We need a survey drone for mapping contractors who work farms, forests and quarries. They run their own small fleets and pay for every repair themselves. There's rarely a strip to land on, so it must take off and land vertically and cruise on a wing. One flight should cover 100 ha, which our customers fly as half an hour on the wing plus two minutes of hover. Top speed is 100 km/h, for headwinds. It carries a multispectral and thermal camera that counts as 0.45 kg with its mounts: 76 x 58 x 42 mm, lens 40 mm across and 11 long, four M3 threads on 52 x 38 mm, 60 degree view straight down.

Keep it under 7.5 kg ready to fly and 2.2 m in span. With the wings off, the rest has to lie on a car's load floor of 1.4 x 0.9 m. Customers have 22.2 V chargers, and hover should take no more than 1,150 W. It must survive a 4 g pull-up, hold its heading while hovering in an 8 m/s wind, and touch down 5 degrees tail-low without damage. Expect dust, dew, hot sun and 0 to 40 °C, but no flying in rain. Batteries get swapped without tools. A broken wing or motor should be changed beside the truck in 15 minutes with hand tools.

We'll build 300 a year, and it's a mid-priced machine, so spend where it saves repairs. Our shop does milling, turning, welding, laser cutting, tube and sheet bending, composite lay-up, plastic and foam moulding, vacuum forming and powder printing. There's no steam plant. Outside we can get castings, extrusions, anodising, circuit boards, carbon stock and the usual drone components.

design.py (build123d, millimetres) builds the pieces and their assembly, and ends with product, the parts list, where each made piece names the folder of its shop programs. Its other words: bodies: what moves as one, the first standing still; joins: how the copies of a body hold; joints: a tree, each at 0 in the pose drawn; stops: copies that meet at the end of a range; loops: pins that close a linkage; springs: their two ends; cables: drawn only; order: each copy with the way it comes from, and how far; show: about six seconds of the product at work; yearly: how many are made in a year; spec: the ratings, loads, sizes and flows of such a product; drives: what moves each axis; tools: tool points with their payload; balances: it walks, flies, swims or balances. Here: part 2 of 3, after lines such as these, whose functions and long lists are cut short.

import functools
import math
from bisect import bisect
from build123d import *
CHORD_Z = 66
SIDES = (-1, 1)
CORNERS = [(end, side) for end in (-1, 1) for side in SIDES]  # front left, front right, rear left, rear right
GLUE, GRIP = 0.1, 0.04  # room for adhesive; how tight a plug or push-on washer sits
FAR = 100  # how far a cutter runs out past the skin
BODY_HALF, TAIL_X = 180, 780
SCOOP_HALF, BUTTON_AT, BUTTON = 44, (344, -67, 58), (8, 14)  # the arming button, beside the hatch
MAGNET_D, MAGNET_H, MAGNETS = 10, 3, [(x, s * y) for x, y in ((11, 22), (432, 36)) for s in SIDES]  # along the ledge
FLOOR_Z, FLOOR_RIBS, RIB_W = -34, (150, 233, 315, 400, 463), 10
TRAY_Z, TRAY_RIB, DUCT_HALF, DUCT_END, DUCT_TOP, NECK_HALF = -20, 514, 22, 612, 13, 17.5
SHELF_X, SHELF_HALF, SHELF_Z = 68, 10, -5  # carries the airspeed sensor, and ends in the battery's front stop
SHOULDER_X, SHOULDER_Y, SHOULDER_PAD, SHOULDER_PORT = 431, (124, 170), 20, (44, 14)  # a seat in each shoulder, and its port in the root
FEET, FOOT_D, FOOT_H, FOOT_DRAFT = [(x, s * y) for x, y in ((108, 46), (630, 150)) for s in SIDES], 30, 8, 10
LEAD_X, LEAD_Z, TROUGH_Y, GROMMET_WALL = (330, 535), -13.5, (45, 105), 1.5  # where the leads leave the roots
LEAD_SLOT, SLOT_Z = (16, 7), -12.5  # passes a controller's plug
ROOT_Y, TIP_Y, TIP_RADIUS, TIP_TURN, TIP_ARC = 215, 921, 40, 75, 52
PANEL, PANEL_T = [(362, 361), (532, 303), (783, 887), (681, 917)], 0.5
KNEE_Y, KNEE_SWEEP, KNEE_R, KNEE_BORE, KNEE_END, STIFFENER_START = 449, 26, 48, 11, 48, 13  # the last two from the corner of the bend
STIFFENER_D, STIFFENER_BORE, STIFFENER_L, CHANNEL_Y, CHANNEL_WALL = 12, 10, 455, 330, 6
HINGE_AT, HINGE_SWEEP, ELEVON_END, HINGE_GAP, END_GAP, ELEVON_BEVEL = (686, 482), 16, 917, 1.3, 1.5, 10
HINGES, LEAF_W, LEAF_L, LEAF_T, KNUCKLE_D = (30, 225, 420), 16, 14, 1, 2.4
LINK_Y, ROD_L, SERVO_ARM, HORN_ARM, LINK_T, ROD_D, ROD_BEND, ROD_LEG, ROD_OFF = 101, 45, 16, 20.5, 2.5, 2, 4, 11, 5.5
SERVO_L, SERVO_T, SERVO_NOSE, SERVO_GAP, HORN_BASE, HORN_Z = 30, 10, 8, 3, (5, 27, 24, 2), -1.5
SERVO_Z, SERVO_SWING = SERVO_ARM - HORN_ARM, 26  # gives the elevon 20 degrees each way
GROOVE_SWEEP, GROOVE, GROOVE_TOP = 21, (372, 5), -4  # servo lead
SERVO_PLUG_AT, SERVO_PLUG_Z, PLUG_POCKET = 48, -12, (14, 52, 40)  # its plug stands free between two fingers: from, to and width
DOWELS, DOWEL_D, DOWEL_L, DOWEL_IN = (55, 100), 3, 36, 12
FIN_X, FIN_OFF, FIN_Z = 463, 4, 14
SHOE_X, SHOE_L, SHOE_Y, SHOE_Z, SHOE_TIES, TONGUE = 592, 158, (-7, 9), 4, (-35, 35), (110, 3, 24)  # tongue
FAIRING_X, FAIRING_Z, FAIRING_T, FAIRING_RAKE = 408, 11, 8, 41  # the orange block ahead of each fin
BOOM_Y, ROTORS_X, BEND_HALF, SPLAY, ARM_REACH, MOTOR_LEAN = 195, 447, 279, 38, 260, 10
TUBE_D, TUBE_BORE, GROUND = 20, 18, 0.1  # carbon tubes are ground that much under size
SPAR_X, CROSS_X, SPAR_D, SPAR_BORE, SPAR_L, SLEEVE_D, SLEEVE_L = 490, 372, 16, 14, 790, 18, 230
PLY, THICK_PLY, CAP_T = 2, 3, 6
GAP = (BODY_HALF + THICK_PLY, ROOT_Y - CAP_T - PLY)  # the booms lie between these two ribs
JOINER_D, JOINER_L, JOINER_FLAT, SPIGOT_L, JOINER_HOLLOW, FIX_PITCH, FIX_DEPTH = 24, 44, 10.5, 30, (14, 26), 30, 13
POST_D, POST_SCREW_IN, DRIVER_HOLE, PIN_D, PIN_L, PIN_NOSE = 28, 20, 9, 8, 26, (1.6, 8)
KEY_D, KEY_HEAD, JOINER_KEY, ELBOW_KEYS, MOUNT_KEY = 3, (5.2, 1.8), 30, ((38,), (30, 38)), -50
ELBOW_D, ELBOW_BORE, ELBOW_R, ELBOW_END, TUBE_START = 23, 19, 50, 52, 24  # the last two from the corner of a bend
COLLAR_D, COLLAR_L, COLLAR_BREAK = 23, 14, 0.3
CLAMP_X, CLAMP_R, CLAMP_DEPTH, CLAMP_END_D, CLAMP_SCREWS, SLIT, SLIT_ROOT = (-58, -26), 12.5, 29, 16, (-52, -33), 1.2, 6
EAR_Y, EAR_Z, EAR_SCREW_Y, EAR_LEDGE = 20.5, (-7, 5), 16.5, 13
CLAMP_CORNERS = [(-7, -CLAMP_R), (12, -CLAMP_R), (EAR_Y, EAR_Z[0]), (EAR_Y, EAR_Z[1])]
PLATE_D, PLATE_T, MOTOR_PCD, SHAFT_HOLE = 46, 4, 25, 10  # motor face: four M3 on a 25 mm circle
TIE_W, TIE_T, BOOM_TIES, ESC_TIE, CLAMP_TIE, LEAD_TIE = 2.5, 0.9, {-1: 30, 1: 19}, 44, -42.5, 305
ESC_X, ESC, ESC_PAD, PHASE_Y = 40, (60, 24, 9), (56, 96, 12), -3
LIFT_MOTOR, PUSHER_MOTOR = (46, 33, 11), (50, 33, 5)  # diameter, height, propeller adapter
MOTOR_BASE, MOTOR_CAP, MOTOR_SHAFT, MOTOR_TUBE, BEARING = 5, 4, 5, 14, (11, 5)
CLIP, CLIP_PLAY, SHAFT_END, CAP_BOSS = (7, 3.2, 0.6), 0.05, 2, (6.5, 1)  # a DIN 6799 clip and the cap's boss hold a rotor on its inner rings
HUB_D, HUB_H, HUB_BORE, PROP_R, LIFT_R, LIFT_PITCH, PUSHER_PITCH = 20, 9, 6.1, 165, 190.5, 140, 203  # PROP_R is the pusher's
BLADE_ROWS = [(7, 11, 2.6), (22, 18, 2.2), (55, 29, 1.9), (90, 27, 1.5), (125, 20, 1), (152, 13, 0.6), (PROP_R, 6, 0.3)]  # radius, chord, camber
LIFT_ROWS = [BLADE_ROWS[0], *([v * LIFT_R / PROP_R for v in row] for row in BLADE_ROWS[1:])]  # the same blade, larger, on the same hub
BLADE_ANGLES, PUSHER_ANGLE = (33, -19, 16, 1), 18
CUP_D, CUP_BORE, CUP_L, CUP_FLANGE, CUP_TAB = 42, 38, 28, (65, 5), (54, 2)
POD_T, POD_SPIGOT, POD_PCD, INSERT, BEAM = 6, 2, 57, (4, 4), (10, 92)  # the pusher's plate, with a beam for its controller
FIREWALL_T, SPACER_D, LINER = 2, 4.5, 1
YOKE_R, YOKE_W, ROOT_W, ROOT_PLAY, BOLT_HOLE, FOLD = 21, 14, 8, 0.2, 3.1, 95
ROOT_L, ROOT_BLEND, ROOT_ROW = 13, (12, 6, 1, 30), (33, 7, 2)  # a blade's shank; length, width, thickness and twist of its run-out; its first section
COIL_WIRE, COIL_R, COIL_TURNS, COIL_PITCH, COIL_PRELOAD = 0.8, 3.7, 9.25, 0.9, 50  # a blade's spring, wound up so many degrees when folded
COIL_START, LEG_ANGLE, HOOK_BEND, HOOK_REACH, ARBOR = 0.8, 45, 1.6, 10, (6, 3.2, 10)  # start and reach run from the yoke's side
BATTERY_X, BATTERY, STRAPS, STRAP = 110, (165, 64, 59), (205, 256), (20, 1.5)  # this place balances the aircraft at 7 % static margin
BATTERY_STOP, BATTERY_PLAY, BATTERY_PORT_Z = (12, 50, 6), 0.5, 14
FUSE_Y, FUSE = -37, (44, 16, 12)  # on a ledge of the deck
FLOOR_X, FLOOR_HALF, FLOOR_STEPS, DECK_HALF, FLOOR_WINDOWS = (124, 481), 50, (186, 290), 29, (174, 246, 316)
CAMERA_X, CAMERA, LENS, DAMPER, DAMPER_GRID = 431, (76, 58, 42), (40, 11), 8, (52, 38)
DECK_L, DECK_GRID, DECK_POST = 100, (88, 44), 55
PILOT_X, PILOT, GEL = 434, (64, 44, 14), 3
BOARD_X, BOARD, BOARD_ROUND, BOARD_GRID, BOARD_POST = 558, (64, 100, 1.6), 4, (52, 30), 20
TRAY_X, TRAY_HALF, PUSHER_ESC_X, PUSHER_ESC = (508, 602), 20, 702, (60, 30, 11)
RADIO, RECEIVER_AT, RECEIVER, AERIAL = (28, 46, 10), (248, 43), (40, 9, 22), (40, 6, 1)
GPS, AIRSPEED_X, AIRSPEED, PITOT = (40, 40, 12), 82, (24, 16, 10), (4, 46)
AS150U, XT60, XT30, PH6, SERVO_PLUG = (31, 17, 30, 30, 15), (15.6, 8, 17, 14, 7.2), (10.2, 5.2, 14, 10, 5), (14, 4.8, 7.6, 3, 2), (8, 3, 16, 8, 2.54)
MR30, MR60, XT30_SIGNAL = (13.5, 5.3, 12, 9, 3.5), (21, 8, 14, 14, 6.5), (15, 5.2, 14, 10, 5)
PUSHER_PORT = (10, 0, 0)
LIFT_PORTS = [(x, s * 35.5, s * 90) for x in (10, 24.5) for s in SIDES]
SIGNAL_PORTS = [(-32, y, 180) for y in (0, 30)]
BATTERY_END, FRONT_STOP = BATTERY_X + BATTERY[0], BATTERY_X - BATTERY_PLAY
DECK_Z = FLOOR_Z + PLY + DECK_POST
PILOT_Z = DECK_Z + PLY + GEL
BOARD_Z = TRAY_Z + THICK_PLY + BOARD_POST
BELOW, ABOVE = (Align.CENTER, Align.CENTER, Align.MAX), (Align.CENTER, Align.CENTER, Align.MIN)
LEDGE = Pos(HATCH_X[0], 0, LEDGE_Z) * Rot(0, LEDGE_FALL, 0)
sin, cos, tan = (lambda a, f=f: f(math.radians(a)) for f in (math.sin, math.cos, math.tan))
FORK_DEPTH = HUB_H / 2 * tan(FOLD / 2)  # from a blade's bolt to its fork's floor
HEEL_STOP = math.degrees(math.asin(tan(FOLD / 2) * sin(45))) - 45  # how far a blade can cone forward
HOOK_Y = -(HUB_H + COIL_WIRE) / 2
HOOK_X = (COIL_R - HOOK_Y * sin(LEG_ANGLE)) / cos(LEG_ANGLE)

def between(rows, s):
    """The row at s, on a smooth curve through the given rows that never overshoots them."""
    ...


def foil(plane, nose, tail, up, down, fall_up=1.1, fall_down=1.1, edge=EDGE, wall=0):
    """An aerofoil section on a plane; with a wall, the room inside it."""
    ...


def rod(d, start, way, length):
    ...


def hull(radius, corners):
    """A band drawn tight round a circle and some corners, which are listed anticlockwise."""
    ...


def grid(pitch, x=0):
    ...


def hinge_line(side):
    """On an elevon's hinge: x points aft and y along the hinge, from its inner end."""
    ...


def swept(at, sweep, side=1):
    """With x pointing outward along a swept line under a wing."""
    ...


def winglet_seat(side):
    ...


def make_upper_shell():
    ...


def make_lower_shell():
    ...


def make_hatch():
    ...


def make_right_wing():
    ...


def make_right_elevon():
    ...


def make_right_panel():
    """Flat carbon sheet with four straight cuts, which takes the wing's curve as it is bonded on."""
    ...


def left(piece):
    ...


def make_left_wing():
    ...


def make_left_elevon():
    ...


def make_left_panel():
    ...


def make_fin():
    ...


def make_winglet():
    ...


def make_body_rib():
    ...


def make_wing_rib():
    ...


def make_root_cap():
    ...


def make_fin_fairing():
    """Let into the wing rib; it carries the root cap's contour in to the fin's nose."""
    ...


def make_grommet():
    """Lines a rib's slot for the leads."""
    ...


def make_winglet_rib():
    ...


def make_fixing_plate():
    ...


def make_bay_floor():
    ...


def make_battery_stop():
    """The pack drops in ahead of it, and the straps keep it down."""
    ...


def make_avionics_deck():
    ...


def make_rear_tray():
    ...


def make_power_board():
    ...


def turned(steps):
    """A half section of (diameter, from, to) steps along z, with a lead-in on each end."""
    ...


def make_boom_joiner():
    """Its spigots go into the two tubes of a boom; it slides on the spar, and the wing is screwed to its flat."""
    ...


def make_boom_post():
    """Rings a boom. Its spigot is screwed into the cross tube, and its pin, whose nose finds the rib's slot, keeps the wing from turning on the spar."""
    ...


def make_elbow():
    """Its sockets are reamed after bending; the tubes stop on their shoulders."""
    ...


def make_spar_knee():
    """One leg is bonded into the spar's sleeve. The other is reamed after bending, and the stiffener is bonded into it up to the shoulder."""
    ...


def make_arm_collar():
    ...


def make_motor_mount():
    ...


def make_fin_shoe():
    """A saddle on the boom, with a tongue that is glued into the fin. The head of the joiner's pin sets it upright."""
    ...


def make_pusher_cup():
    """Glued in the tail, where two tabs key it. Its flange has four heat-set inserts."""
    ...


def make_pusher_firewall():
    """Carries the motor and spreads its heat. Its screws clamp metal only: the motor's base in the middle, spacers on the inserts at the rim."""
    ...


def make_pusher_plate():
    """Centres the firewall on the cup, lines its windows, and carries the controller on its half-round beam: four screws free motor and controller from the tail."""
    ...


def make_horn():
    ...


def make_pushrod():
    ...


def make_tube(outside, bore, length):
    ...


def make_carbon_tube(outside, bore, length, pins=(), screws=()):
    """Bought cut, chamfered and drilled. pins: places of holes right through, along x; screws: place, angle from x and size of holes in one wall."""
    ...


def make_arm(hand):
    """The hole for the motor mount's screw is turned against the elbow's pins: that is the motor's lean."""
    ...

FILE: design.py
def make_key_pin(length):
    """A round-head rivet, left unset."""
    with BuildPart() as pin:
        with BuildSketch(Plane.XZ):
            with BuildLine():
                Polyline((0, KEY_HEAD[1]), (0, -length), (KEY_D / 2, -length), (KEY_D / 2, 0), (KEY_HEAD[0] / 2, 0))
                TangentArc((0, KEY_HEAD[1]), (KEY_HEAD[0] / 2, 0), tangent=(1, 0))
            make_face()
        revolve(axis=Axis.Z)
    return pin.part


def make_case(size, corner=2):
    with BuildPart() as case:
        Box(*size, align=ABOVE)
        if corner:
            fillet(case.edges().filter_by(Axis.Z), corner)
    return case.part


def make_cap_screw(d, length, head):
    with BuildPart() as screw:
        Cylinder(head / 2, d, align=ABOVE)
        Cylinder(d / 2, length, align=BELOW)
        with BuildSketch(Plane.XY.offset(d)):
            RegularPolygon(0.42 * d, 6, major_radius=False)
        extrude(amount=-0.55 * d, mode=Mode.SUBTRACT)
    return screw.part


def make_button_screw(d, length):
    with BuildPart() as screw:
        with BuildSketch(Plane.XZ):
            with BuildLine():
                Polyline((0.4 * d, 0.55 * d), (0, 0.55 * d), (0, -length), (d / 2, -length), (d / 2, 0), (0.95 * d, 0), (0.95 * d, 0.08 * d))
                RadiusArc((0.95 * d, 0.08 * d), (0.4 * d, 0.55 * d), -1.2 * d)
            make_face()
        revolve(axis=Axis.Z)
        with BuildSketch(Plane.XY.offset(0.55 * d)):
            RegularPolygon(0.32 * d, 6, major_radius=False)
        extrude(amount=-0.33 * d, mode=Mode.SUBTRACT)
    return screw.part


def make_hexagon(flats, length, bore, collar=0):
    """A standoff, or with a collar a lock nut."""
    with BuildPart() as nut:
        with BuildSketch():
            RegularPolygon(flats / 2, 6, major_radius=False)
        extrude(amount=length)
        if collar:
            with Locations((0, 0, length)):
                Cone(0.47 * flats, 0.4 * flats, collar, align=ABOVE)
        Hole(bore / 2)
    return nut.part


def make_insert():
    with BuildPart() as insert:
        Cylinder(INSERT[0] / 2, INSERT[1], align=BELOW)
        Hole(3 / 2)
    return insert.part


def make_foot():
    with BuildPart() as foot:
        Cone(0.42 * FOOT_D, FOOT_D / 2, FOOT_H, align=BELOW)
    return foot.part


def make_motor_base(d, h, _):
    with BuildPart() as base:
        with BuildSketch():
            Circle(d / 2 - 1)
            with PolarLocations(d / 2 + 1, 4, 45):
                Circle(8 if d < 50 else 13, mode=Mode.SUBTRACT)
            with PolarLocations(MOTOR_PCD / 2, 4):
                Circle(3 / 2, mode=Mode.SUBTRACT)
        extrude(amount=MOTOR_BASE)
        top = h - MOTOR_CAP - 1
        Cylinder(MOTOR_TUBE / 2, top, align=ABOVE)
        with Locations((0, 0, top), Plane((0, 0, 0), z_dir=(0, 0, -1))):
            CounterBoreHole(BEARING[0] / 2 - 1, BEARING[0] / 2, BEARING[1], top)
    return base.part


def make_motor_stator(d, h, _):
    """Twelve wound teeth."""
    outside, low, high = d / 2 - 3.8, MOTOR_BASE + 4.5, h - MOTOR_CAP - 3.5
    with BuildPart() as stator:
        with BuildSketch(Plane.XY.offset(low)):
            Circle(outside)
            Circle(outside - 1.2, mode=Mode.SUBTRACT)
            with PolarLocations(outside, 12, 15):
                Rectangle(4, 1.6, mode=Mode.SUBTRACT)
            Circle(MOTOR_TUBE / 2 + 3.5)
            Circle(MOTOR_TUBE / 2, mode=Mode.SUBTRACT)
        extrude(amount=high - low)
        with BuildSketch(Plane.XY.offset(low - 2.5)):
            with PolarLocations((outside + MOTOR_TUBE / 2 + 2) / 2, 12):
                Rectangle(outside - MOTOR_TUBE / 2 - 4, 4.8)
        extrude(amount=high - low + 5)
    return stator.part


def make_motor_bell(d, h, _):
    """A steel ring lined with fourteen magnets."""
    with BuildPart() as bell:
        with BuildSketch(Plane.XY.offset(MOTOR_BASE + 2)):
            Circle(d / 2)
            Circle(d / 2 - 1.4, mode=Mode.SUBTRACT)
            with PolarLocations(d / 2 - 2.3, 14):
                Rectangle(2.2, 7)
        extrude(amount=h - MOTOR_CAP - MOTOR_BASE - 2)
    return bell.part


def make_motor_cap(d, h, _):
    with BuildPart() as cap:
        with Locations((0, 0, h)):
            Cylinder(d / 2, MOTOR_CAP, align=BELOW)
            chamfer(cap.faces().sort_by(Axis.Z)[-1].edges(), 2)
            Cylinder(CAP_BOSS[0] / 2, MOTOR_CAP + CAP_BOSS[1], align=BELOW)
            Hole(MOTOR_SHAFT / 2)
            with PolarLocations(d / 2 - 6.5, 10):
                Hole(3.2)
    return cap.part


def make_motor_shaft(_, h, adapter):
    """With its propeller adapter, an M6 seat, and the groove for its clip."""
    with BuildPart() as shaft:
        revolve(turned([(MOTOR_SHAFT, -SHAFT_END, h), (HUB_D - 2, h, h + adapter), (6, h + adapter, h + adapter + HUB_H + 10)]), Axis.Z)
        with BuildSketch():
            Circle(CLIP[0] / 2)
            Circle(CLIP[1] / 2, mode=Mode.SUBTRACT)
        extrude(amount=-CLIP[2] - CLIP_PLAY, mode=Mode.SUBTRACT)
    return shaft.part


def make_motor_clip():
    """Lies under the lower bearing, and carries the propeller's pull."""
    with BuildPart() as clip:
        with BuildSketch():
            Circle(CLIP[0] / 2)
            Circle(CLIP[1] / 2, mode=Mode.SUBTRACT)
            Rectangle(CLIP[0], 0.85 * CLIP[1], align=(Align.MIN, Align.CENTER), mode=Mode.SUBTRACT)
        extrude(amount=-CLIP[2])
    return clip.part


def twisted_blade(rows, pitch):
    """Along x from the shaft; it lifts when it turns anticlockwise seen from above."""
    sections = []
    for r in (rows[0][0] + (rows[-1][0] - rows[0][0]) * sin(7 * k) / sin(77) for k in range(12)):
        chord, camber = between(rows, r)
        twist = math.degrees(math.atan(pitch / (2 * math.pi * r))) * math.tanh((r / 45) ** 1.5)
        plane = Plane((r, 0, HUB_H / 2), (0, -cos(twist), -sin(twist)), (-1, 0, 0))
        sections.append(foil(plane, -0.45 * chord, 0.55 * chord, camber, camber * (0.2 + 8 / r ** 1.2), edge=0.2))
    with BuildPart() as blade:
        loft(sections)
    return blade.part


@functools.cache
def make_propeller(pitch, hand):
    """Two blades; hand 1 lifts when it turns anticlockwise seen from above."""
    blade = twisted_blade(LIFT_ROWS, pitch)
    with BuildPart() as propeller:
        Cylinder(HUB_D / 2, HUB_H, align=ABOVE, rotation=(0, 0, 90))
        with PolarLocations(0, 2):
            add(blade)
        Hole(HUB_BORE / 2)
    return propeller.part if hand > 0 else left(propeller.part)


def make_pusher_propeller_yoke():
    """The floor of each fork stops its blade: by the shank when it is folded, by the heel just ahead of the disc."""
    with BuildPart() as yoke:
        with BuildSketch(Plane.XZ):
            SlotCenterToCenter(2 * YOKE_R, HUB_H)
            with PolarLocations(YOKE_R, 2):
                Circle(BOLT_HOLE / 2, mode=Mode.SUBTRACT)
        extrude(amount=YOKE_W / 2, both=True)
        with PolarLocations(YOKE_R - FORK_DEPTH, 2):
            Box(FAR, ROOT_W + ROOT_PLAY, FAR, align=(Align.MIN, Align.CENTER, Align.CENTER), mode=Mode.SUBTRACT)
        Hole(HUB_BORE / 2)
    return yoke.part


def make_pusher_propeller_blade():
    """Its bolt lies along y at the origin. It thrusts toward z and folds the other way."""
    run, width, thick, twist = ROOT_BLEND
    with BuildPart() as blade:
        with BuildSketch(Plane.XZ) as shank:
            with Locations((ROOT_L, 0)):
                Rectangle(ROOT_L + HUB_H / 2, HUB_H, align=(Align.MAX, Align.CENTER))
            fillet(shank.vertices().group_by(Axis.X)[0].sort_by(Axis.Y)[0], HUB_H / 2)
            Circle(BOLT_HOLE / 2, mode=Mode.SUBTRACT)
        extrude(amount=ROOT_W / 2, both=True)
        with BuildSketch(Plane.YZ.offset(ROOT_L)):
            Rectangle(ROOT_W, HUB_H)
        with BuildSketch(Plane.YZ.offset(ROOT_L + run)):
            Rectangle(width, thick, rotation=twist)
        loft()
        add(Pos(-YOKE_R, 0, -HUB_H / 2) * twisted_blade([ROOT_ROW, *BLADE_ROWS[2:]], PUSHER_PITCH))
    return blade.part


def make_blade_spring():
    """Stands on the yoke's side. Its short hook lies on the blade's front face and its long one on the yoke's; the opening blade winds it tighter."""
    with BuildPart() as spring:
        with BuildLine() as path:
            coil = Helix(COIL_PITCH, COIL_TURNS * COIL_PITCH, COIL_R, (0, 0, COIL_START), mode=Mode.PRIVATE).rotate(Axis.Z, LEG_ANGLE)
            add(coil)
            for x, end in ((HOOK_X, coil @ 0), (-HOOK_X, coil @ 1)):
                FilletPolyline((x, HOOK_Y, -HOOK_REACH), (x, HOOK_Y, end.Z), end, radius=HOOK_BEND)
        with BuildSketch(Plane((HOOK_X, HOOK_Y, -HOOK_REACH))):
            Circle(COIL_WIRE / 2)
        sweep(path=path.wire())
    return spring.part


def make_tie(radius, *bundles):
    """A cable tie round a tube along x and round the corners of what lies on it, with its head underneath."""
    with BuildSketch() as held:
        add([hull(radius, corners) for corners in bundles])
    inside = held.face()
    with BuildPart() as tie:
        with BuildSketch(Plane.YZ):
            add(inside)
            offset(amount=TIE_T)
            with Locations((0, inside.bounding_box().min.Y - 0.4)):
                Rectangle(4.5, 3.5, align=(Align.CENTER, Align.MAX))
            add(inside, mode=Mode.SUBTRACT)
        extrude(amount=TIE_W / 2, both=True)
    return tie.part


def make_strap():
    with BuildPart() as strap:
        with BuildSketch(Plane.YZ):
            RectangleRounded(BATTERY[1] + 2 * STRAP[1], BATTERY[2] + PLY + 2 * STRAP[1], STRAP[1])
            Rectangle(BATTERY[1], BATTERY[2] + PLY, mode=Mode.SUBTRACT)
        extrude(amount=STRAP[0] / 2, both=True)
    return strap.part


def make_controller_pad():
    with BuildPart() as pad:
        with Locations((0, 0, -ELBOW_D / 2)):
            Box(ESC_PAD[1] - ESC_PAD[0], ESC_PAD[2], 3, align=(Align.MIN, Align.CENTER, Align.MIN))
        Cylinder(TUBE_D / 2, 2 * FAR, rotation=(0, 90, 0), mode=Mode.SUBTRACT)
    return pad.part


def make_hinge_leaf(way):
    """The leaf on the wing (-1) has two knuckles and the pin, that on the elevon (1) the middle knuckle."""
    with BuildPart() as leaf:
        with Locations((way * (LEAF_L + HINGE_GAP + 0.2) / 2, 0, 0)):
            Box(LEAF_L - HINGE_GAP - 0.2, LEAF_W, LEAF_T)
        for y, width in [(0, 7.8)] if way > 0 else [(-6, 4), (6, 4)]:
            with Locations((0, y, 0)):
                Cylinder(KNUCKLE_D / 2, width, rotation=(90, 0, 0))
            with Locations((way * 1.3, y, 0)):
                Box(1, width, LEAF_T)
        Cylinder(0.5 + 0.03 * (way > 0), LEAF_W, rotation=(90, 0, 0), mode=Mode.SUBTRACT if way > 0 else Mode.ADD)
    return leaf.part


def make_servo_case():
    """Its output shaft lies along y, at the origin."""
    with BuildPart() as case:
        with Locations((-SERVO_NOSE, -SERVO_GAP, 0)):
            Box(SERVO_L, SERVO_L, SERVO_T, align=(Align.MIN, Align.MAX, Align.CENTER))
        fillet(case.edges().filter_by(Axis.Z), 1)
        with Locations(Plane((0, -SERVO_GAP, 0), z_dir=(0, 1, 0))):
            Hole(2.03, 6)
    return case.part


def make_servo_arm():
    with BuildPart() as arm:
        with BuildSketch(Plane.XZ):
            SlotCenterPoint((0, -SERVO_ARM / 2), (0, 0), 6.5)
            with Locations((0, -SERVO_ARM)):
                Circle((ROD_D + GLUE) / 2, mode=Mode.SUBTRACT)
        extrude(amount=LINK_T / 2, both=True)
        add(rod(4, (0, 0, 0), (0, -1, 0), SERVO_GAP + 5.9))
    return arm.part


def keyed(width, tall):
    """A connector's section, with two corners cut so that it goes in one way only."""
    with BuildSketch() as section:
        Rectangle(width, tall)
        chamfer(section.vertices().group_by(Axis.X)[-1], tall / 4)
    return section.sketch


def make_socket(width, tall, length, *_):
    """Its mouth is at x = 0 and faces +x."""
    with BuildPart() as socket:
        Box(length, width, tall, align=(Align.MAX, Align.CENTER, Align.MIN))
        extrude(Pos(0, 0, tall / 2) * (Plane.YZ * keyed(width - 1.6, tall - 1.4)), amount=-0.4 * length, mode=Mode.SUBTRACT)
    return socket.part


def make_plug(width, tall, socket, length, _):
    with BuildPart() as plug:
        extrude(Pos(0, 0, tall / 2) * (Plane.YZ * keyed(width, tall - 0.4)), amount=length)
        extrude(Pos(0, 0, tall / 2) * (Plane.YZ * keyed(width - 1.6 + GRIP, tall - 1.4 + GRIP)), amount=0.5 - 0.4 * socket)
    return plug.part


def make_controller(size, *sockets):
    """A speed controller, with sockets in its ends: the end (1 toward the motor), the connector and its y."""
    with BuildPart() as controller:
        add(make_case(size))
        for end, connector, y in sockets:
            mouth = Rot(0, 0, 90 - 90 * end) * Pos(size[0] / 2, y, size[2] / 2) * (Plane.YZ * keyed(connector[0] - 1.6, connector[1] - 1.4))
            extrude(mouth, amount=-0.4 * connector[2], mode=Mode.SUBTRACT)
    return controller.part


def make_battery():
    """Its socket is let into its rear face, so it has no leads of its own."""
    with BuildPart() as battery:
        add(make_case(BATTERY, 3))
        mouth = Pos(BATTERY[0] / 2, 0, BATTERY_PORT_Z - FLOOR_Z - PLY) * (Plane.YZ * keyed(AS150U[0] - 1.6, AS150U[1] - 1.4))
        extrude(mouth, amount=-0.4 * AS150U[2], mode=Mode.SUBTRACT)
    return battery.part


def make_camera():
    """Hangs from its top face, and looks down."""
    with BuildPart() as camera:
        Box(*CAMERA, align=BELOW)
        fillet(camera.edges().filter_by(Axis.Z), 5)
        with Locations(grid(DAMPER_GRID)):
            Hole(3 / 2, 8)
        with Locations((0, 0, -CAMERA[2])):
            Cylinder(LENS[0] / 2, LENS[1], align=BELOW)
    return camera.part


def make_damper():
    """A rubber bobbin with an M3 stud below and an M3 thread above."""
    with BuildPart() as damper:
        Cylinder(DAMPER / 2, DAMPER, align=BELOW)
        Cylinder(3 / 2, DAMPER + 6, align=BELOW)
        Hole(3 / 2, 4)
    return damper.part


def make_button():
    with BuildPart() as button:
        Cylinder(BUTTON[0] / 2, BUTTON[1], align=BELOW)
        Cylinder(BUTTON[0] / 2 - 1, 1.5, align=ABOVE)
    return button.part


def make_pitot():
    with BuildPart() as pitot:
        Cylinder(PITOT[0] / 2, PITOT[1], align=ABOVE)
        Cylinder(2.5 / 2, PITOT[1] + 4, align=ABOVE)
        Hole(1.5 / 2)
    return pitot.part


# ---------------------------------------------------------------- where things stand
AIR = Pos(0, 0, CHORD_Z)
AFT, FLIP = Rot(0, 90, 0), Rot(180, 0, 0)  # turn a piece's z toward the tail, and down
outward = lambda side: Rot(-side * 90, 0, 0)  # and toward a wing tip
handed = lambda side, turn: turn if side < 0 else Location()
bend_x = lambda end: ROTORS_X + end * BEND_HALF
heading = lambda end, side: side * (SPLAY if end > 0 else 180 - SPLAY)
rib_place = lambda side, y, thickness: AIR * Pos(0, side * y + (side > 0) * thickness) * Rot(90, 0, 0)
ARMS = [AIR * Pos(bend_x(e), s * BOOM_Y) * Rot(0, 0, heading(e, s)) for e, s in CORNERS]
MOUNTS = [arm * Pos(ARM_REACH, 0) * Rot(-e * s * MOTOR_LEAN, 0, 0) for arm, (e, s) in zip(ARMS, CORNERS)]
MOTORS = [mount * Pos(0, 0, PLATE_T - CLAMP_R) for mount in MOUNTS]
HUBS = [motor * Pos(0, 0, sum(LIFT_MOTOR[1:])) * Rot(0, 0, angle - heading(*corner)) for motor, angle, corner in zip(MOTORS, BLADE_ANGLES, CORNERS)]
CUP = AIR * Pos(TAIL_X, 0) * AFT
POD = CUP * Pos(0, 0, CUP_FLANGE[1])
POD_HOLES = [POD * Rot(0, 0, 45 + 90 * k) * Pos(POD_PCD / 2, 0) for k in range(4)]
PUSHER = POD * Pos(0, 0, POD_T + FIREWALL_T) * Rot(0, 0, 45)
PUSHER_SHAFT = PUSHER * Rot(0, 0, 45 + PUSHER_ANGLE)
PUSHER_HUB = PUSHER_SHAFT * Pos(0, 0, sum(PUSHER_MOTOR[1:]))
YOKE = PUSHER_HUB * Pos(0, 0, HUB_H / 2) * FLIP
FORKS = [YOKE * Rot(0, 0, angle) * Pos(YOKE_R, 0) for angle in (0, 180)]
ARBORS = [fork * outward(1) * Pos(0, 0, YOKE_W / 2) for fork in FORKS]
LINKS = [AIR * hinge_line(s) * Pos(0, s * LINK_Y) for s in SIDES]
SHOES = [AIR * Pos(SHOE_X, s * BOOM_Y) * handed(s, Rot(0, 0, 180)) for s in SIDES]
GROOVES = [AIR * swept((LEAD_X[1], ROOT_Y), GROOVE_SWEEP, s) for s in SIDES]
SERVO_PORTS = [groove * Pos(SERVO_PLUG_AT, 0, SERVO_PLUG_Z) * Rot(0, 180, 0) for groove in GROOVES]
ESC_Z = -ELBOW_D / 2 - ESC[2] / 2
PHASE_PORTS = [arm * Pos(ESC_X + ESC[0], PHASE_Y, ESC_Z - MR30[1] / 2) for arm in ARMS]
SUPPLY_PORTS = [arm * Pos(ESC_X, 0, ESC_Z - XT30_SIGNAL[1] / 2) * Rot(0, 0, 180) for arm in ARMS]
BATTERY_PORT = AIR * Pos(BATTERY_END, 0, BATTERY_PORT_Z - AS150U[1] / 2)
AERIALS = [AIR * Pos(FRONT_STOP - 1 - RIB_W / 2, 0, SHELF_Z) * Rot(0, 0, 90), AIR * Pos(CAMERA_X, DECK_HALF - AERIAL[1] / 2, DECK_Z + PLY) * Rot(0, 0, 180)]
PUSHER_PHASE_PORT = AIR * Pos(PUSHER_ESC_X + PUSHER_ESC[0] / 2, 0, -MR60[1] / 2)
BOARD_PLACE = AIR * Pos(BOARD_X, 0, BOARD_Z)
port = lambda x, y, facing: BOARD_PLACE * Pos(x, y, BOARD[2]) * Rot(0, 0, facing)
BOLT_CIRCLE = [Pos(MOTOR_PCD / 2 * cos(90 * k), MOTOR_PCD / 2 * sin(90 * k)) for k in range(4)]
DECK_POSTS = [AIR * Pos(x, y, FLOOR_Z + PLY) for x, y in grid(DECK_GRID, CAMERA_X)]
BOARD_POSTS = [AIR * Pos(x, y, TRAY_Z + THICK_PLY) for x, y in grid(BOARD_GRID, BOARD_X)]
DAMPERS = [AIR * Pos(x, y, DECK_Z) for x, y in grid(DAMPER_GRID, CAMERA_X)]
FIXINGS = [AIR * Pos(SPAR_X + e * FIX_PITCH / 2, s * BOOM_Y, -JOINER_FLAT - THICK_PLY) * FLIP for s in SIDES for e in SIDES]
ELBOW_PINS = [[AIR * Pos(bend_x(e) - e * ELBOW_KEYS[0][0], s * BOOM_Y), *(arm * Pos(r, 0) for r in ELBOW_KEYS[1])] for arm, (e, s) in zip(ARMS, CORNERS)]
FRONT_BOOM_L, REAR_BOOM_L = (e * (bend_x(e) - SPAR_X) - TUBE_START - JOINER_L / 2 for e in SIDES)
ARM_L = ARM_REACH + CLAMP_X[0] + CLAMP_DEPTH - TUBE_START
PHASES = [(-14, -4.4), (-16.4, -5.7), (-14, -7)]  # a lift motor's leads, beside its clamp
WASHER_M3, WASHER_M4, WASHER_M6, WIDE_WASHER = (7, 3.2, 0.5), (9, 4.3, 0.8), (12, 6.4, 1.6), (9, 3.2, 0.8)

if __name__ == "__main__":
    at_elbow, at_joiner = ELBOW_KEYS[0][0] - TUBE_START, JOINER_KEY - JOINER_L / 2

    front_boom = make_carbon_tube(TUBE_D, TUBE_BORE, FRONT_BOOM_L, (at_elbow, FRONT_BOOM_L - at_joiner))
    rear_boom = make_carbon_tube(TUBE_D, TUBE_BORE, REAR_BOOM_L, (at_joiner, REAR_BOOM_L - at_elbow))
    cross_tube = make_carbon_tube(SPAR_D, SPAR_BORE, 2 * GAP[0], screws=[(z, 90, 4.3) for z in (POST_SCREW_IN, 2 * GAP[0] - POST_SCREW_IN)])
    arm_tube, mirrored_arm, elbow_pin, joiner_pin = make_arm(1), make_arm(-1), make_key_pin(22), make_key_pin(20)
    sleeve, dowel, knee = make_tube(SLEEVE_D, SPAR_D + GLUE, SLEEVE_L), make_tube(DOWEL_D, 0, DOWEL_L), make_spar_knee()
    stiffener, fairing = make_carbon_tube(STIFFENER_D, STIFFENER_BORE, STIFFENER_L), make_fin_fairing()
    fin, shoe, winglet, winglet_rib = make_fin(), make_fin_shoe(), make_winglet(), make_winglet_rib()
    body_rib, wing_rib, root_cap, fixing_plate = make_body_rib(), make_wing_rib(), make_root_cap(), make_fixing_plate()
    joiner, post, elbow, collar, mount = make_boom_joiner(), make_boom_post(), make_elbow(), make_arm_collar(), make_motor_mount()
    horn, pushrod, retainer = make_horn(), make_pushrod(), make_tube(5, ROD_D - GRIP * 2, 0.6)
    servo_case, servo_arm, wing_leaf, elevon_leaf = make_servo_case(), make_servo_arm(), make_hinge_leaf(-1), make_hinge_leaf(1)
    base, stator, bell, cap, shaft = (make(*LIFT_MOTOR) for make in (make_motor_base, make_motor_stator, make_motor_bell, make_motor_cap, make_motor_shaft))
    bearing, clip = make_tube(BEARING[0], MOTOR_SHAFT + 0.04, BEARING[1]), make_motor_clip()
    bearing_seats = lambda motor: (0, motor[1] - MOTOR_CAP - 1 - BEARING[1])
    lift_esc, esc_pad = make_controller(ESC, (1, MR30, PHASE_Y), (-1, XT30_SIGNAL, 0)), make_controller_pad()
    phase_plug, supply_plug, aerial = make_plug(*MR30), make_plug(*XT30_SIGNAL), make_case(AERIAL, 1)
    esc_low = -ELBOW_D / 2 - ESC[2]
    bundle = [(s * 6, LEAD_Z - 2) for s in SIDES]
    boom_tie, lead_tie, grommet = make_tie(ELBOW_D / 2, bundle), make_tie(TUBE_D / 2, bundle), make_grommet()
    esc_tie = make_tie(ELBOW_D / 2, [(-ESC[1] / 2, -ELBOW_D / 2), (-ESC[1] / 2, esc_low), (ESC[1] / 2, esc_low), (ESC[1] / 2, -ELBOW_D / 2)])
    clamp_tie = make_tie(CLAMP_R, [(-18, -3.5), (-18, -8.5), *CLAMP_CORNERS])
    shoe_tie = make_tie(TUBE_D / 2, [(y, FIN_Z - 1.5) for y in SHOE_Y[::-1]], bundle)
    pod_tie = make_tie(BEAM[0] / 2, [(s * PUSHER_ESC[1] / 2, z) for s, z in ((-1, 0), (-1, -PUSHER_ESC[2]), (1, -PUSHER_ESC[2]), (1, 0))])
    screw_m3x8, screw_m3x10, screw_m3x6, screw_m4 = make_button_screw(3, 8), make_cap_screw(3, 10, 5.5), make_button_screw(3, 6), make_button_screw(4, 12)
    screw_m3x12, motor_screw, key_screw, post_screw = make_cap_screw(3, 12, 5.5), make_cap_screw(3, 6, 5.5), make_button_screw(3, 4), make_cap_screw(4, 12, 7)
    insert, spacer = make_insert(), make_tube(SPACER_D, 3.2, POD_T)
    blade, blade_spring, arbor, wide_washer = make_pusher_propeller_blade(), make_blade_spring(), make_tube(*ARBOR), make_tube(*WIDE_WASHER)
    blade_bolt, blade_nut = make_cap_screw(3, 30, 5.5), make_hexagon(5.5, 2.4, 3, 1.6)
    washer_m3, washer_m4, washer_m6, nut = make_tube(*WASHER_M3), make_tube(*WASHER_M4), make_tube(*WASHER_M6), make_hexagon(10, 5.2, 6, 1.8)
    magnet, foot, strap, damper, gel = make_tube(MAGNET_D, 0, MAGNET_H), make_foot(), make_strap(), make_damper(), make_case((12, 12, GEL), 1)
    deck_post, board_post = make_hexagon(5.5, DECK_POST, 3), make_hexagon(5.5, BOARD_POST, 3)
    lift_socket, lift_plug, signal_socket, signal_plug = make_socket(*XT30), make_plug(*XT30), make_socket(*PH6), make_plug(*PH6)
    servo_socket, servo_plug = make_socket(*SERVO_PLUG), make_plug(*SERVO_PLUG)
    assembly = Compound(children=[
        AIR * make_lower_shell(),  # Lower shell-1
        AIR * make_upper_shell(),  # Upper shell-1
        AIR * make_hatch(),  # Hatch-1
        *[AIR * LEDGE * Pos(x, y, z) * magnet for z in (-MAGNET_H, 0) for x, y in MAGNETS],  # Magnet
        *[Pos(x, y, FOOT_H) * foot for x, y in FEET],  # Foot
        AIR * make_left_wing(),  # Left wing-1
        AIR * make_right_wing(),  # Right wing-1
        AIR * make_left_elevon(),  # Left elevon-1
        AIR * make_right_elevon(),  # Right elevon-1
        AIR * make_left_panel(),  # Left panel-1
        AIR * make_right_panel(),  # Right panel-1
        *[AIR * winglet_seat(s) * winglet_rib for s in SIDES],  # Winglet rib
        *[AIR * winglet_seat(s) * Pos(0, 0, PLY) * winglet for s in SIDES],  # Winglet
        *[AIR * winglet_seat(s) * Pos(x, 0, -DOWEL_IN) * dowel for s in SIDES for x in DOWELS],  # Winglet dowel
        *[AIR * Pos(FIN_X, s * (BOOM_Y + FIN_OFF), FIN_Z) * fin for s in SIDES],  # Fin
        *[place * shoe for place in SHOES],  # Fin shoe
        *[place * Pos(x, 0) * shoe_tie for place in SHOES for x in SHOE_TIES],  # Shoe tie
        *[rib_place(s, BODY_HALF, THICK_PLY) * body_rib for s in SIDES],  # Body rib
        *[rib_place(s, GAP[1], PLY) * wing_rib for s in SIDES],  # Wing rib
        *[rib_place(s, GAP[1] + PLY, CAP_T) * root_cap for s in SIDES],  # Root cap
        *[rib_place(s, GAP[1] + PLY - FAIRING_T, FAIRING_T) * fairing for s in SIDES],  # Fin fairing
        *[rib_place(s, BODY_HALF, THICK_PLY) * Pos(x, SLOT_Z) * grommet for s in SIDES for x in LEAD_X],  # Grommet
        *[AIR * swept((SPAR_X, GAP[0] + 1), 0, s) * Pos(0, 0, -JOINER_FLAT - THICK_PLY) * fixing_plate for s in SIDES],  # Fixing plate
        *[place * washer_m4 for place in FIXINGS],  # Wing washer
        *[place * Pos(0, 0, WASHER_M4[2]) * screw_m4 for place in FIXINGS],  # Wing screw
        AIR * Pos(SPAR_X, -SPAR_L / 2) * outward(1) * make_carbon_tube(SPAR_D, SPAR_BORE, SPAR_L),  # Spar-1
        AIR * Pos(CROSS_X, -GAP[0]) * outward(1) * cross_tube,  # Cross tube-1
        *[AIR * Pos(SPAR_X, s * GAP[1]) * outward(s) * sleeve for s in SIDES],  # Spar sleeve
        *[AIR * swept((SPAR_X, KNEE_Y), 0, s) * handed(-s, FLIP) * knee for s in SIDES],  # Spar knee
        *[AIR * swept((SPAR_X, KNEE_Y), KNEE_SWEEP, s) * Pos(STIFFENER_START, 0) * AFT * stiffener for s in SIDES],  # Stiffener
        *[AIR * Pos(SPAR_X, s * BOOM_Y) * AFT * joiner for s in SIDES],  # Boom joiner
        *[AIR * Pos(CROSS_X, s * GAP[0]) * outward(s) * post for s in SIDES],  # Boom post
        *[AIR * Pos(CROSS_X, s * (GAP[0] - POST_SCREW_IN), (GROUND - SPAR_D) / 2) * FLIP * post_screw for s in SIDES],  # Boom screw
        *[AIR * Pos(SPAR_X + e * JOINER_KEY, s * BOOM_Y, (TUBE_D - GROUND) / 2) * joiner_pin for s in SIDES for e in SIDES],  # Joiner pin
        *[AIR * Pos(bend_x(-1) + TUBE_START, s * BOOM_Y) * AFT * front_boom for s in SIDES],  # Front boom
        *[AIR * Pos(SPAR_X + JOINER_L / 2, s * BOOM_Y) * AFT * rear_boom for s in SIDES],  # Rear boom
        *[AIR * Pos(bend_x(e), s * BOOM_Y) * handed(e, Rot(0, 0, 180)) * handed(e * s, FLIP) * elbow for e, s in CORNERS],  # Elbow
        *[place * Pos(0, 0, ELBOW_D / 2) * elbow_pin for places in ELBOW_PINS for place in places],  # Elbow pin
        *[ARMS[k] * Pos(TUBE_START, 0) * AFT * arm_tube for k in (0, 3)],  # Arm
        *[ARMS[k] * Pos(TUBE_START, 0) * AFT * mirrored_arm for k in (1, 2)],  # Mirrored arm
        *[place * Pos(CLAMP_X[0] - COLLAR_L, 0) * AFT * collar for place in MOUNTS],  # Arm collar
        *[place * mount for place in MOUNTS],  # Motor mount
        *[place * Pos(x, EAR_SCREW_Y, EAR_Z[1]) * screw_m3x10 for place in MOUNTS for x in CLAMP_SCREWS],  # Clamp screw
        *[place * Pos(MOUNT_KEY, 0, -CLAMP_R) * FLIP * key_screw for place in MOUNTS],  # Locating screw
        *[place * hole * Pos(0, 0, -PLATE_T) * FLIP * screw_m3x8 for place in MOTORS for hole in BOLT_CIRCLE],  # Lift motor screw
        *[place * base for place in MOTORS],  # Lift motor base
        *[place * stator for place in MOTORS],  # Lift motor stator
        *[place * Pos(0, 0, z) * bearing for place in MOTORS for z in bearing_seats(LIFT_MOTOR)],  # Lift motor bearing
        *[place * bell for place in MOTORS],  # Lift motor bell
        *[place * cap for place in MOTORS],  # Lift motor cap
        *[place * shaft for place in MOTORS],  # Lift motor shaft
        *[place * clip for place in MOTORS],  # Lift motor clip
        *[HUBS[k] * make_propeller(LIFT_PITCH, -1) for k in (0, 3)],  # Clockwise propeller
        *[HUBS[k] * make_propeller(LIFT_PITCH, 1) for k in (1, 2)],  # Anticlockwise propeller
        *[hub * Pos(0, 0, HUB_H) * washer_m6 for hub in (*HUBS, PUSHER_HUB)],  # Propeller washer
        *[hub * Pos(0, 0, HUB_H + WASHER_M6[2]) * nut for hub in (*HUBS, PUSHER_HUB)],  # Propeller nut
        *[arm * Pos(ESC_X + ESC[0] / 2, 0, esc_low) * lift_esc for arm in ARMS],  # Lift controller
        *[place * phase_plug for place in PHASE_PORTS],  # Lift phase plug
        *[place * supply_plug for place in SUPPLY_PORTS],  # Controller plug
        *[arm * Pos(ESC_PAD[0], 0) * esc_pad for arm in ARMS],  # Controller pad
        *[arm * Pos(ESC_TIE, 0) * esc_tie for arm in ARMS],  # Controller tie
        *[place * Pos(CLAMP_TIE, 0) * clamp_tie for place in MOUNTS],  # Clamp tie
        *[AIR * Pos(bend_x(e) - e * BOOM_TIES[e], s * BOOM_Y) * boom_tie for e, s in CORNERS],  # Boom tie
        *[AIR * Pos(LEAD_TIE, s * BOOM_Y) * lead_tie for s in SIDES],  # Lead tie
        CUP * make_pusher_cup(),  # Pusher cup-1
        *[hole * insert for hole in POD_HOLES],  # Cup insert
        POD * make_pusher_plate(),  # Pusher plate-1
        *[hole * spacer for hole in POD_HOLES],  # Plate spacer
        POD * Pos(0, 0, POD_T) * make_pusher_firewall(),  # Pusher firewall-1
        *[hole * Pos(0, 0, POD_T + FIREWALL_T) * screw_m3x12 for hole in POD_HOLES],  # Pusher plate screw
        *[PUSHER * hole * Pos(0, 0, -FIREWALL_T) * FLIP * motor_screw for hole in BOLT_CIRCLE],  # Pusher motor screw
        PUSHER * make_motor_base(*PUSHER_MOTOR),  # Pusher motor base-1
        PUSHER * make_motor_stator(*PUSHER_MOTOR),  # Pusher motor stator-1
        *[PUSHER * Pos(0, 0, z) * bearing for z in bearing_seats(PUSHER_MOTOR)],  # Pusher motor bearing
        PUSHER * make_motor_bell(*PUSHER_MOTOR),  # Pusher motor bell-1
        PUSHER * make_motor_cap(*PUSHER_MOTOR),  # Pusher motor cap-1
        PUSHER_SHAFT * make_motor_shaft(*PUSHER_MOTOR),  # Pusher motor shaft-1
        PUSHER * clip,  # Pusher motor clip-1
        YOKE * make_pusher_propeller_yoke(),  # Pusher propeller yoke-1
        *[fork * blade for fork in FORKS],  # Pusher propeller blade
        *[place * Pos(0, 0, -YOKE_W) * FLIP * blade_bolt for place in ARBORS],  # Blade bolt
        *[place * arbor for place in ARBORS],  # Blade spacer
        *[place * blade_spring for place in ARBORS],  # Blade spring
        *[place * Pos(0, 0, ARBOR[2]) * wide_washer for place in ARBORS],  # Blade washer
        *[place * Pos(0, 0, ARBOR[2] + WIDE_WASHER[2]) * blade_nut for place in ARBORS],  # Blade nut
        *[AIR * hinge_line(s) * Pos(0, s * y) * wing_leaf for s in SIDES for y in HINGES],  # Wing hinge leaf
        *[AIR * hinge_line(s) * Pos(0, s * y) * elevon_leaf for s in SIDES for y in HINGES],  # Elevon hinge leaf
        *[link * horn for link in LINKS],  # Horn
        *[link * Pos(-ROD_L, 0, SERVO_Z) * handed(s, FLIP) * servo_case for link, s in zip(LINKS, SIDES)],  # Servo case
        *[link * Pos(-ROD_L, 0, SERVO_Z) * handed(s, Rot(0, 0, 180)) * servo_arm for link, s in zip(LINKS, SIDES)],  # Servo arm
        *[link * Pos(0, s * ROD_OFF, -HORN_ARM) * handed(s, FLIP) * pushrod for link, s in zip(LINKS, SIDES)],  # Pushrod
        *[link * Pos(x, -s * (LINK_T / 2 + 0.2), -HORN_ARM) * outward(-s) * retainer for link, s in zip(LINKS, SIDES) for x in (-ROD_L, 0)],  # Retainer
        *[place * servo_socket for place in SERVO_PORTS],  # Servo socket
        *[place * servo_plug for place in SERVO_PORTS],  # Servo plug
        AIR * Pos(0, 0, FLOOR_Z) * make_bay_floor(),  # Bay floor-1
        AIR * Pos(0, 0, TRAY_Z) * make_rear_tray(),  # Rear tray-1
        AIR * Pos(CAMERA_X, 0, DECK_Z) * make_avionics_deck(),  # Avionics deck-1
        *[place * deck_post for place in DECK_POSTS],  # Deck standoff
        *[place * board_post for place in BOARD_POSTS],  # Board standoff
        *[place * Pos(0, 0, -PLY) * FLIP * screw_m3x6 for place in DECK_POSTS],  # Floor screw
        *[place * Pos(0, 0, -THICK_PLY) * FLIP * screw_m3x8 for place in BOARD_POSTS],  # Tray screw
        *[place * Pos(0, 0, DECK_POST + PLY) * screw_m3x6 for place in DECK_POSTS],  # Deck screw
        *[place * Pos(0, 0, BOARD_POST + BOARD[2]) * screw_m3x6 for place in BOARD_POSTS],  # Board screw
        *[place * damper for place in DAMPERS],  # Camera damper
        *[place * Pos(0, 0, PLY) * washer_m3 for place in DAMPERS],  # Damper washer
        *[place * Pos(0, 0, PLY + WASHER_M3[2]) * screw_m3x6 for place in DAMPERS],  # Damper screw
        AIR * Pos(CAMERA_X, 0, DECK_Z - DAMPER) * make_camera(),  # Camera-1
        *[AIR * Pos(x, y, DECK_Z + PLY) * gel for x, y in grid((30, 28), CAMERA_X)],  # Gel pad
        AIR * Pos(PILOT_X, 0, PILOT_Z) * make_case(PILOT, 4),  # Flight controller-1
        AIR * Pos(*BUTTON_AT) * make_button(),  # Arming button-1
        AIR * Pos(SHOULDER_X, RADIO[1] / 2 - SHOULDER_Y[1], SHELF_Z) * make_case(RADIO),  # Telemetry radio-1
        AIR * Pos(*RECEIVER_AT, FLOOR_Z + PLY) * make_case(RECEIVER),  # Control receiver-1
        *[place * aerial for place in AERIALS],  # Receiver aerial
        AIR * Pos(SHOULDER_X, SHOULDER_Y[1] - GPS[1] / 2, SHELF_Z) * make_case(GPS, 8),  # Satellite receiver-1
        AIR * Pos(AIRSPEED_X, 0, SHELF_Z) * make_case(AIRSPEED),  # Airspeed sensor-1
        AIR * AFT * make_pitot(),  # Pitot tube-1
        AIR * Pos(BATTERY_X + BATTERY[0] / 2, 0, FLOOR_Z + PLY) * make_battery(),  # Battery-1
        AIR * Pos(BATTERY_END + BATTERY_PLAY + BATTERY_STOP[0] / 2, 0, FLOOR_Z + PLY) * make_battery_stop(),  # Battery stop-1
        *[AIR * Pos(x, 0, FLOOR_Z + (BATTERY[2] + PLY) / 2) * strap for x in STRAPS],  # Battery strap
        AIR * Pos(CAMERA_X, FUSE_Y, DECK_Z + PLY) * make_case(FUSE),  # Main fuse-1
        AIR * Pos(PUSHER_ESC_X, 0, -PUSHER_ESC[2] / 2) * make_controller(PUSHER_ESC, (1, MR60, 0)),  # Pusher controller-1
        AIR * Pos(PUSHER_ESC_X, 0, PUSHER_ESC[2] / 2) * pod_tie,  # Pusher tie-1
        PUSHER_PHASE_PORT * make_plug(*MR60),  # Pusher phase plug-1
        BOARD_PLACE * make_power_board(),  # Power board-1
        BATTERY_PORT * make_plug(*AS150U),  # Battery plug-1
        port(*PUSHER_PORT) * make_socket(*XT60),  # Pusher socket-1
        port(*PUSHER_PORT) * make_plug(*XT60),  # Pusher plug-1
        *[port(*p) * lift_socket for p in LIFT_PORTS],  # Lift socket
        *[port(*p) * lift_plug for p in LIFT_PORTS],  # Lift plug
        *[port(*p) * signal_socket for p in SIGNAL_PORTS],  # Signal socket
        *[port(*p) * signal_plug for p in SIGNAL_PORTS],  # Signal plug
    ])

# ---------------------------------------------------------------- the product
point = lambda place, *p: [round(v, 2) for v in (place * Pos(*(p or (0, 0, 0)))).position]
way = lambda place, *d: [round(v, 5) for v in (place * Pos(*d)).position - place.position]
copies = lambda name, numbers: [f"{name}-{n}" for n in (range(1, numbers + 1) if isinstance(numbers, int) else numbers)]
share = lambda name, k, count: copies(name, range(k * count + 1, (k + 1) * count + 1))
HANDS, ARM_NAMES = ("Left", "Right"), ("Arm-1", "Mirrored arm-1", "Mirrored arm-2", "Arm-2")
ROTOR_NAMES, PUSHER_NAME = ("front left rotor", "front right rotor", "rear left rotor", "rear right rotor"), "pusher propeller"
PROPELLERS = ("Clockwise propeller-1", "Anticlockwise propeller-1", "Anticlockwise propeller-2", "Clockwise propeller-2")
MOTOR_PARTS, ARBOR_PARTS = ("base", "stator", "bell", "cap", "shaft", "clip"), ("spacer", "spring", "washer", "nut")
FOLD_NAMES = ("first pusher blade", "second pusher blade")
WHITE, BLACK, ORANGE, CARBON = "#f3f3ef plastic", "#1c1c1e plastic", "#f2701c plastic", "#262628 plastic"


def made(material, finish, *names, **more):
    return {name: {"folder": name.lower().replace(" ", "_"), "material": material, "finish": finish, **more} for name in names}


def bought(what, material, finish, grams, **more):
    return {"bought": what, "material": material, "finish": finish, "grams": grams, **more}


def carbon_tube(d, bore, length, work=""):
    return bought(f"carbon fibre tube {d} x {bore} x {length:g}{work}", "carbon fibre", CARBON, round(1.55e-3 * math.pi / 4 * (d * d - bore * bore) * length, 1))


def thread(start, end, male=False, d=3, pitch=0.5):
    return {"male": male, "d": d, "pitch": pitch, "from": list(start), "to": list(end)}


def motor_pieces(name, what, size, grams):
    seat = sum(size[1:])
    holes = [thread(point(hole), point(hole, 0, 0, MOTOR_BASE)) for hole in BOLT_CIRCLE]
    return {f"{name} base": bought(what, "aluminium", "#2a2a2c paint", grams[0], threads=holes),
            f"{name} stator": bought(what, "copper", "copper", grams[1]),
            f"{name} bearing": bought(what, "steel", "chrome", 2),
            f"{name} bell": bought(what, "steel", "blackened steel", grams[2]),
            f"{name} cap": bought(what, "aluminium", "aluminium", grams[3]),
            f"{name} clip": bought(what, "spring steel", "blackened steel", 0.1),
            f"{name} shaft": bought(what, "steel", "blackened steel", grams[4], threads=[thread((0, 0, seat + HUB_H + 10), (0, 0, seat + 4), True, 6, 1)])}


SERVO = "wing servo 30 x 30 x 10, metal gears 250:1, 5 V, 0.6 N m"
HINGE = "nylon pinned hinge 16 x 28"
pieces = {
    **made("foam", WHITE, "Lower shell", "Upper shell", "Hatch", "Left wing", "Right wing", "Left elevon", "Right elevon", "Fin", "Winglet"),
    **made("plywood", "#96693a paint", "Body rib", "Wing rib", "Winglet rib"),
    **made("plywood", "plywood", "Fixing plate", "Bay floor", "Battery stop", "Rear tray", "Avionics deck"),
    **made("ABS", ORANGE, "Root cap", "Fin fairing"),
    **made("rubber EPDM", "black rubber", "Grommet"),
    **made("PA12", BLACK, "Fin shoe", "Horn", "Pusher cup"),
    **made("PA12", ORANGE, "Pusher plate"),
    **made("aluminium 6061-T6", "#202022 anodised aluminium", "Boom joiner", "Boom post", "Elbow", "Motor mount", "Spar knee", "Pusher firewall"),
    **made("aluminium 6061-T6", "#5b9be0 anodised aluminium", "Arm collar"),
    **made("stainless spring steel 301", "stainless steel", "Pushrod", "Blade spring"),
    **made("FR4", "green plastic", "Power board"),
    "Spar": carbon_tube(SPAR_D, SPAR_BORE, SPAR_L),
    "Cross tube": carbon_tube(SPAR_D, SPAR_BORE, 2 * GAP[0], ", drilled"),
    "Spar sleeve": carbon_tube(SLEEVE_D, SPAR_D + GLUE, SLEEVE_L),
    "Stiffener": carbon_tube(STIFFENER_D, STIFFENER_BORE, STIFFENER_L),
    "Front boom": carbon_tube(TUBE_D, TUBE_BORE, FRONT_BOOM_L, ", drilled"),
    "Rear boom": carbon_tube(TUBE_D, TUBE_BORE, REAR_BOOM_L, ", drilled"),
    "Arm": carbon_tube(TUBE_D, TUBE_BORE, ARM_L, ", drilled"),
    "Mirrored arm": carbon_tube(TUBE_D, TUBE_BORE, ARM_L, ", drilled to the other hand"),
    **{f"{hand} panel": bought(f"woven carbon fibre sheet {PANEL_T} mm, cut to size", "carbon fibre", "#3a3c40 plastic", 63) for hand in HANDS},
    "Winglet dowel": bought("pultruded carbon fibre rod 3 x 36", "carbon fibre", CARBON, 0.4),
    **motor_pieces("Lift motor", "brushless outrunner motor 46 x 33, 12 slots 14 poles, 380 rpm/V, 22.2 V 540 W", LIFT_MOTOR, (16, 61, 28, 10, 12)),
    **motor_pieces("Pusher motor", "brushless outrunner motor 50 x 33, 12 slots 14 poles, 470 rpm/V, 22.2 V 900 W", PUSHER_MOTOR, (20, 85, 36, 13, 12)),
    "Clockwise propeller": bought("propeller 15 x 5.5, clockwise", "PA6-GF30", "#a9acb0 plastic", 34),
    "Anticlockwise propeller": bought("propeller 15 x 5.5, anticlockwise", "PA6-GF30", "#a9acb0 plastic", 34),
    "Pusher propeller yoke": bought("folding propeller yoke 42 mm, for 8 mm roots and 3 mm bolts, 6 mm bore", "aluminium", "aluminium", 12),
    "Pusher propeller blade": bought("folding propeller blade 13 x 8, 8 mm root, one of a balanced pair", "PA6-GF30", "#a9acb0 plastic", 11),
    "Blade spacer": bought("aluminium spacer 6 x 3.2 x 10", "aluminium", "aluminium", 0.5),
    "Blade washer": bought("wide washer ISO 7093 M3", "stainless steel", "stainless steel", 0.3),
    "Lift controller": bought("potted brushless speed controller 22.2 V 40 A, with XT30(2+2) and MR30 sockets", "FR4", BLACK, 26),
    "Pusher controller": bought("brushless speed controller 22.2 V 60 A, with MR60 socket, current limit and electric braking", "FR4", BLACK, 45),
    "Controller pad": bought("double-sided foam tape 12 x 40", "foam", BLACK, 0.2),
    "Boom tie": bought("cable tie 2.5 x 120", "PA6", "#e4e4de plastic", 0.3),
    "Shoe tie": bought("cable tie 2.5 x 120", "PA6", "#e4e4de plastic", 0.3),
    "Controller tie": bought("cable tie 2.5 x 140", "PA6", "#e4e4de plastic", 0.4),
    "Lead tie": bought("cable tie 2.5 x 120, black", "PA6", BLACK, 0.3),
    "Pusher tie": bought("cable tie 2.5 x 120, black", "PA6", BLACK, 0.3),
    "Clamp tie": bought("cable tie 2.5 x 160", "PA6", "#e4e4de plastic", 0.4),
    "Servo case": bought(SERVO, "aluminium", BLACK, 24),
    "Servo arm": bought(SERVO, "PA6", BLACK, 1),
    "Wing hinge leaf": bought(HINGE, "PA6", WHITE, 0.4),
    "Elevon hinge leaf": bought(HINGE, "PA6", WHITE, 0.3),
    "Retainer": bought("push-on retaining washer for a 2 mm rod", "stainless steel", "stainless steel", 0.1),
    "Battery": bought("lithium-polymer battery pack 6S 22.2 V 10 Ah 25 C with protection board, thermistor and built-in AS150U socket",
                      "lithium polymer", "#27508f plastic", 1314),
    "Battery strap": bought("hook-and-loop battery strap 20 x 300", "fabric", BLACK, 5),
    "Main fuse": bought("strip fuse 150 A 32 V in an insulating sleeve", "PA6", BLACK, 14),
    "Camera": bought("multispectral and thermal mapping camera, 5 V 4 W", "aluminium", "#3c3f44 paint", 400,
                     threads=[thread((x, y, 0), (x, y, -8)) for x, y in grid(DAMPER_GRID)]),
    "Camera damper": bought("rubber bobbin mount 8 x 8, M3 male-female", "rubber", "black rubber", 1,
                            threads=[thread((0, 0, 0), (0, 0, -4)), thread((0, 0, -DAMPER), (0, 0, -DAMPER - 6), True)]),
    "Gel pad": bought("self-adhesive damping pad 12 x 12 x 3", "foam", "#3f7fd0 plastic", 0.3),
    "Flight controller": bought("flight controller with inertial unit and barometer, 5 V 2 W", "ABS", "#30343a plastic", 38),
    "Arming button": bought("arming push button with lamp, 3.3 V", "ABS", "#55585c plastic", 2),
    "Telemetry radio": bought("telemetry radio 920 MHz with built-in aerial, 5 V 0.5 W", "ABS", BLACK, 16),
    "Control receiver": bought("radio control receiver 2.4 GHz, 5 V 0.3 W", "ABS", BLACK, 9),
    "Receiver aerial": bought("self-adhesive strip aerial 2.4 GHz, 40 x 6, on a coaxial lead", "PET", BLACK, 0.6),
    "Satellite receiver": bought("satellite receiver with compass, 5 V 0.3 W", "ABS", BLACK, 24),
    "Airspeed sensor": bought("differential pressure airspeed sensor, 5 V 0.03 W", "ABS", "green plastic", 4),
    "Pitot tube": bought("pitot tube 4 x 50", "aluminium", "aluminium", 2),
    "Battery plug": bought("AMASS AS150U anti-spark plug, 70 A, 150 A peak", "PA6", BLACK, 19),
    "Pusher socket": bought("AMASS XT60PW-F connector, 30 A, 60 A peak", "PA6", "yellow plastic", 4),
    "Pusher plug": bought("AMASS XT60-M plug, 30 A, 60 A peak", "PA6", "yellow plastic", 4),

    "Lift socket": bought("AMASS XT30PW-F connector, 15 A, 30 A peak", "PA6", "yellow plastic", 1.2),
    "Lift plug": bought("AMASS XT30U-M plug, 15 A, 30 A peak", "PA6", "yellow plastic", 1.2),
    "Controller plug": bought("AMASS XT30(2+2) plug with signal pins, 15 A, 30 A peak", "PA6", BLACK, 1.5),
    "Lift phase plug": bought("AMASS MR30-M three-pole plug, 15 A, 30 A peak", "PA6", BLACK, 1.2),
    "Pusher phase plug": bought("AMASS MR60-M three-pole plug, 30 A, 60 A peak", "PA6", "yellow plastic", 4),
    "Signal socket": bought("JST S6B-PH-K connector, 2 A a pin", "PA6", WHITE, 0.5),
    "Signal plug": bought("JST PHR-6 plug, 2 A a pin", "PA6", WHITE, 0.3),
    "Servo socket": bought("servo socket, 3 pins at 2.54, 3 A", "PA6", BLACK, 0.6),
    "Servo plug": bought("servo plug, 3 pins at 2.54, 3 A", "PA6", BLACK, 0.4),
    "Deck standoff": bought(f"aluminium hexagon standoff M3 x {DECK_POST}", "aluminium", "aluminium", 2.9,
                            threads=[thread((0, 0, 0), (0, 0, 8)), thread((0, 0, DECK_POST), (0, 0, DECK_POST - 8))]),
    "Board standoff": bought("aluminium hexagon standoff M3 x 20", "aluminium", "aluminium", 1,
                             threads=[thread((0, 0, 0), (0, 0, 8)), thread((0, 0, BOARD_POST), (0, 0, BOARD_POST - 8))]),
    "Magnet": {"bought": "MAGNET 10x3"},
    "Plate spacer": bought("aluminium spacer 4.5 x 3.2 x 6", "aluminium", "aluminium", 0.1),
    "Joiner pin": bought("round-head aluminium rivet DIN 660 3 x 20", "aluminium", "aluminium", 0.4),
    "Elbow pin": bought("round-head aluminium rivet DIN 660 3 x 22", "aluminium", "aluminium", 0.5),
    "Foot": {"bought": f"FOOT {FOOT_D}x{FOOT_H}"},
    "Boom screw": {"bought": "ISO4762 M4x12"},
    "Locating screw": {"bought": "ISO7380 M3x4"},
    "Wing screw": {"bought": "ISO7380 M4x12"},
    "Wing washer": {"bought": "ISO7089 M4"},
    "Clamp screw": {"bought": "ISO4762 M3x10"},
    "Cup insert": {"bought": "INSERT M3x4"},
    "Pusher plate screw": {"bought": "ISO4762 M3x12"},
    "Pusher motor screw": {"bought": "ISO4762 M3x6"},
    "Lift motor screw": {"bought": "ISO7380 M3x8"},
    "Tray screw": {"bought": "ISO7380 M3x8"},
    "Damper washer": {"bought": "ISO7089 M3"},
    "Propeller washer": {"bought": "ISO7089 M6"},
    "Propeller nut": {"bought": "ISO7040 M6"},
    "Blade bolt": {"bought": "ISO4762 M3x30"},
    "Blade nut": {"bought": "ISO10511 M3"},
    **{name: {"bought": "ISO7380 M3x6"} for name in ("Floor screw", "Deck screw", "Board screw", "Damper screw")},
}

bodies, joints, loops, drives, joins = {"frame": ["Lower shell-1"]}, [], [], [], []
join = lambda how, host, *guests: joins.extend([guest, host, how] for guest in guests)
put = lambda names, source, travel: {"put": [names] if isinstance(names, str) else list(names), "from": list(source), "travel": travel}
tied = lambda names: {"put": list(names), "in_place": "tied"}
UP, DOWN, FORE, BACK = (0, 0, 1), (0, 0, -1), (-1, 0, 0), (1, 0, 0)

for k, name in enumerate(ROTOR_NAMES):
    bodies[name] = [*(f"Lift motor {part}-{k + 1}" for part in MOTOR_PARTS[2:]), PROPELLERS[k], f"Propeller washer-{k + 1}", f"Propeller nut-{k + 1}"]
    joints.append({"name": name, "type": "hinge", "on": "frame", "moves": name, "at": point(MOTORS[k]), "axis": way(MOTORS[k], 0, 0, 1)})
    drives.append({"joint": name, "by": [f"Lift motor stator-{k + 1}", f"Lift motor bell-{k + 1}"], "rated": 0.43, "peak": 0.6, "speed": 40800, "brake": False})
# The pusher's open disc reaches below the belly, so the flight controller lets it run only above 5 m. With no throttle signal, or a blocked one,
# its controller brakes it, at any angle. At full throttle it turns 9,300 rpm and takes 0.73 N m, 36 A. Its yoke is squeezed on a serrated seat too.
bodies[PUSHER_NAME] = [*(f"Pusher motor {part}-1" for part in MOTOR_PARTS[2:]), "Pusher propeller yoke-1", "Propeller washer-5", "Propeller nut-5",
                       *(name for part in ("bolt", *ARBOR_PARTS) for name in copies(f"Blade {part}", 2))]
joints.append({"name": PUSHER_NAME, "type": "hinge", "on": "frame", "moves": PUSHER_NAME, "at": point(PUSHER), "axis": list(FORE)})
drives.append({"joint": PUSHER_NAME, "by": ["Pusher motor stator-1", "Pusher motor bell-1"], "rated": 0.55, "peak": 0.8, "speed": 55800, "brake": False})
# Each blade turns on the plain shank of its bolt, whose lock nut is only run up snug.
springs, stops = [], []
for n, (name, fork, place) in enumerate(zip(FOLD_NAMES, FORKS, ARBORS), 1):
    bodies[name], swing = [f"Pusher propeller blade-{n}"], [-round(HEEL_STOP, 1), FOLD]
    joints.append({"name": name, "type": "hinge", "on": PUSHER_NAME, "moves": name, "at": point(fork), "axis": way(fork, 0, 1, 0), "range": swing})
    stops += [{"joint": name, "at": end, "between": [*bodies[name], "Pusher propeller yoke-1"]} for end in swing]
    springs.append({"copy": f"Blade spring-{n}", "from": [PUSHER_NAME, point(place, -HOOK_X, HOOK_Y, -HOOK_REACH)], "to": [name, point(place, HOOK_X, HOOK_Y, -HOOK_REACH)]})
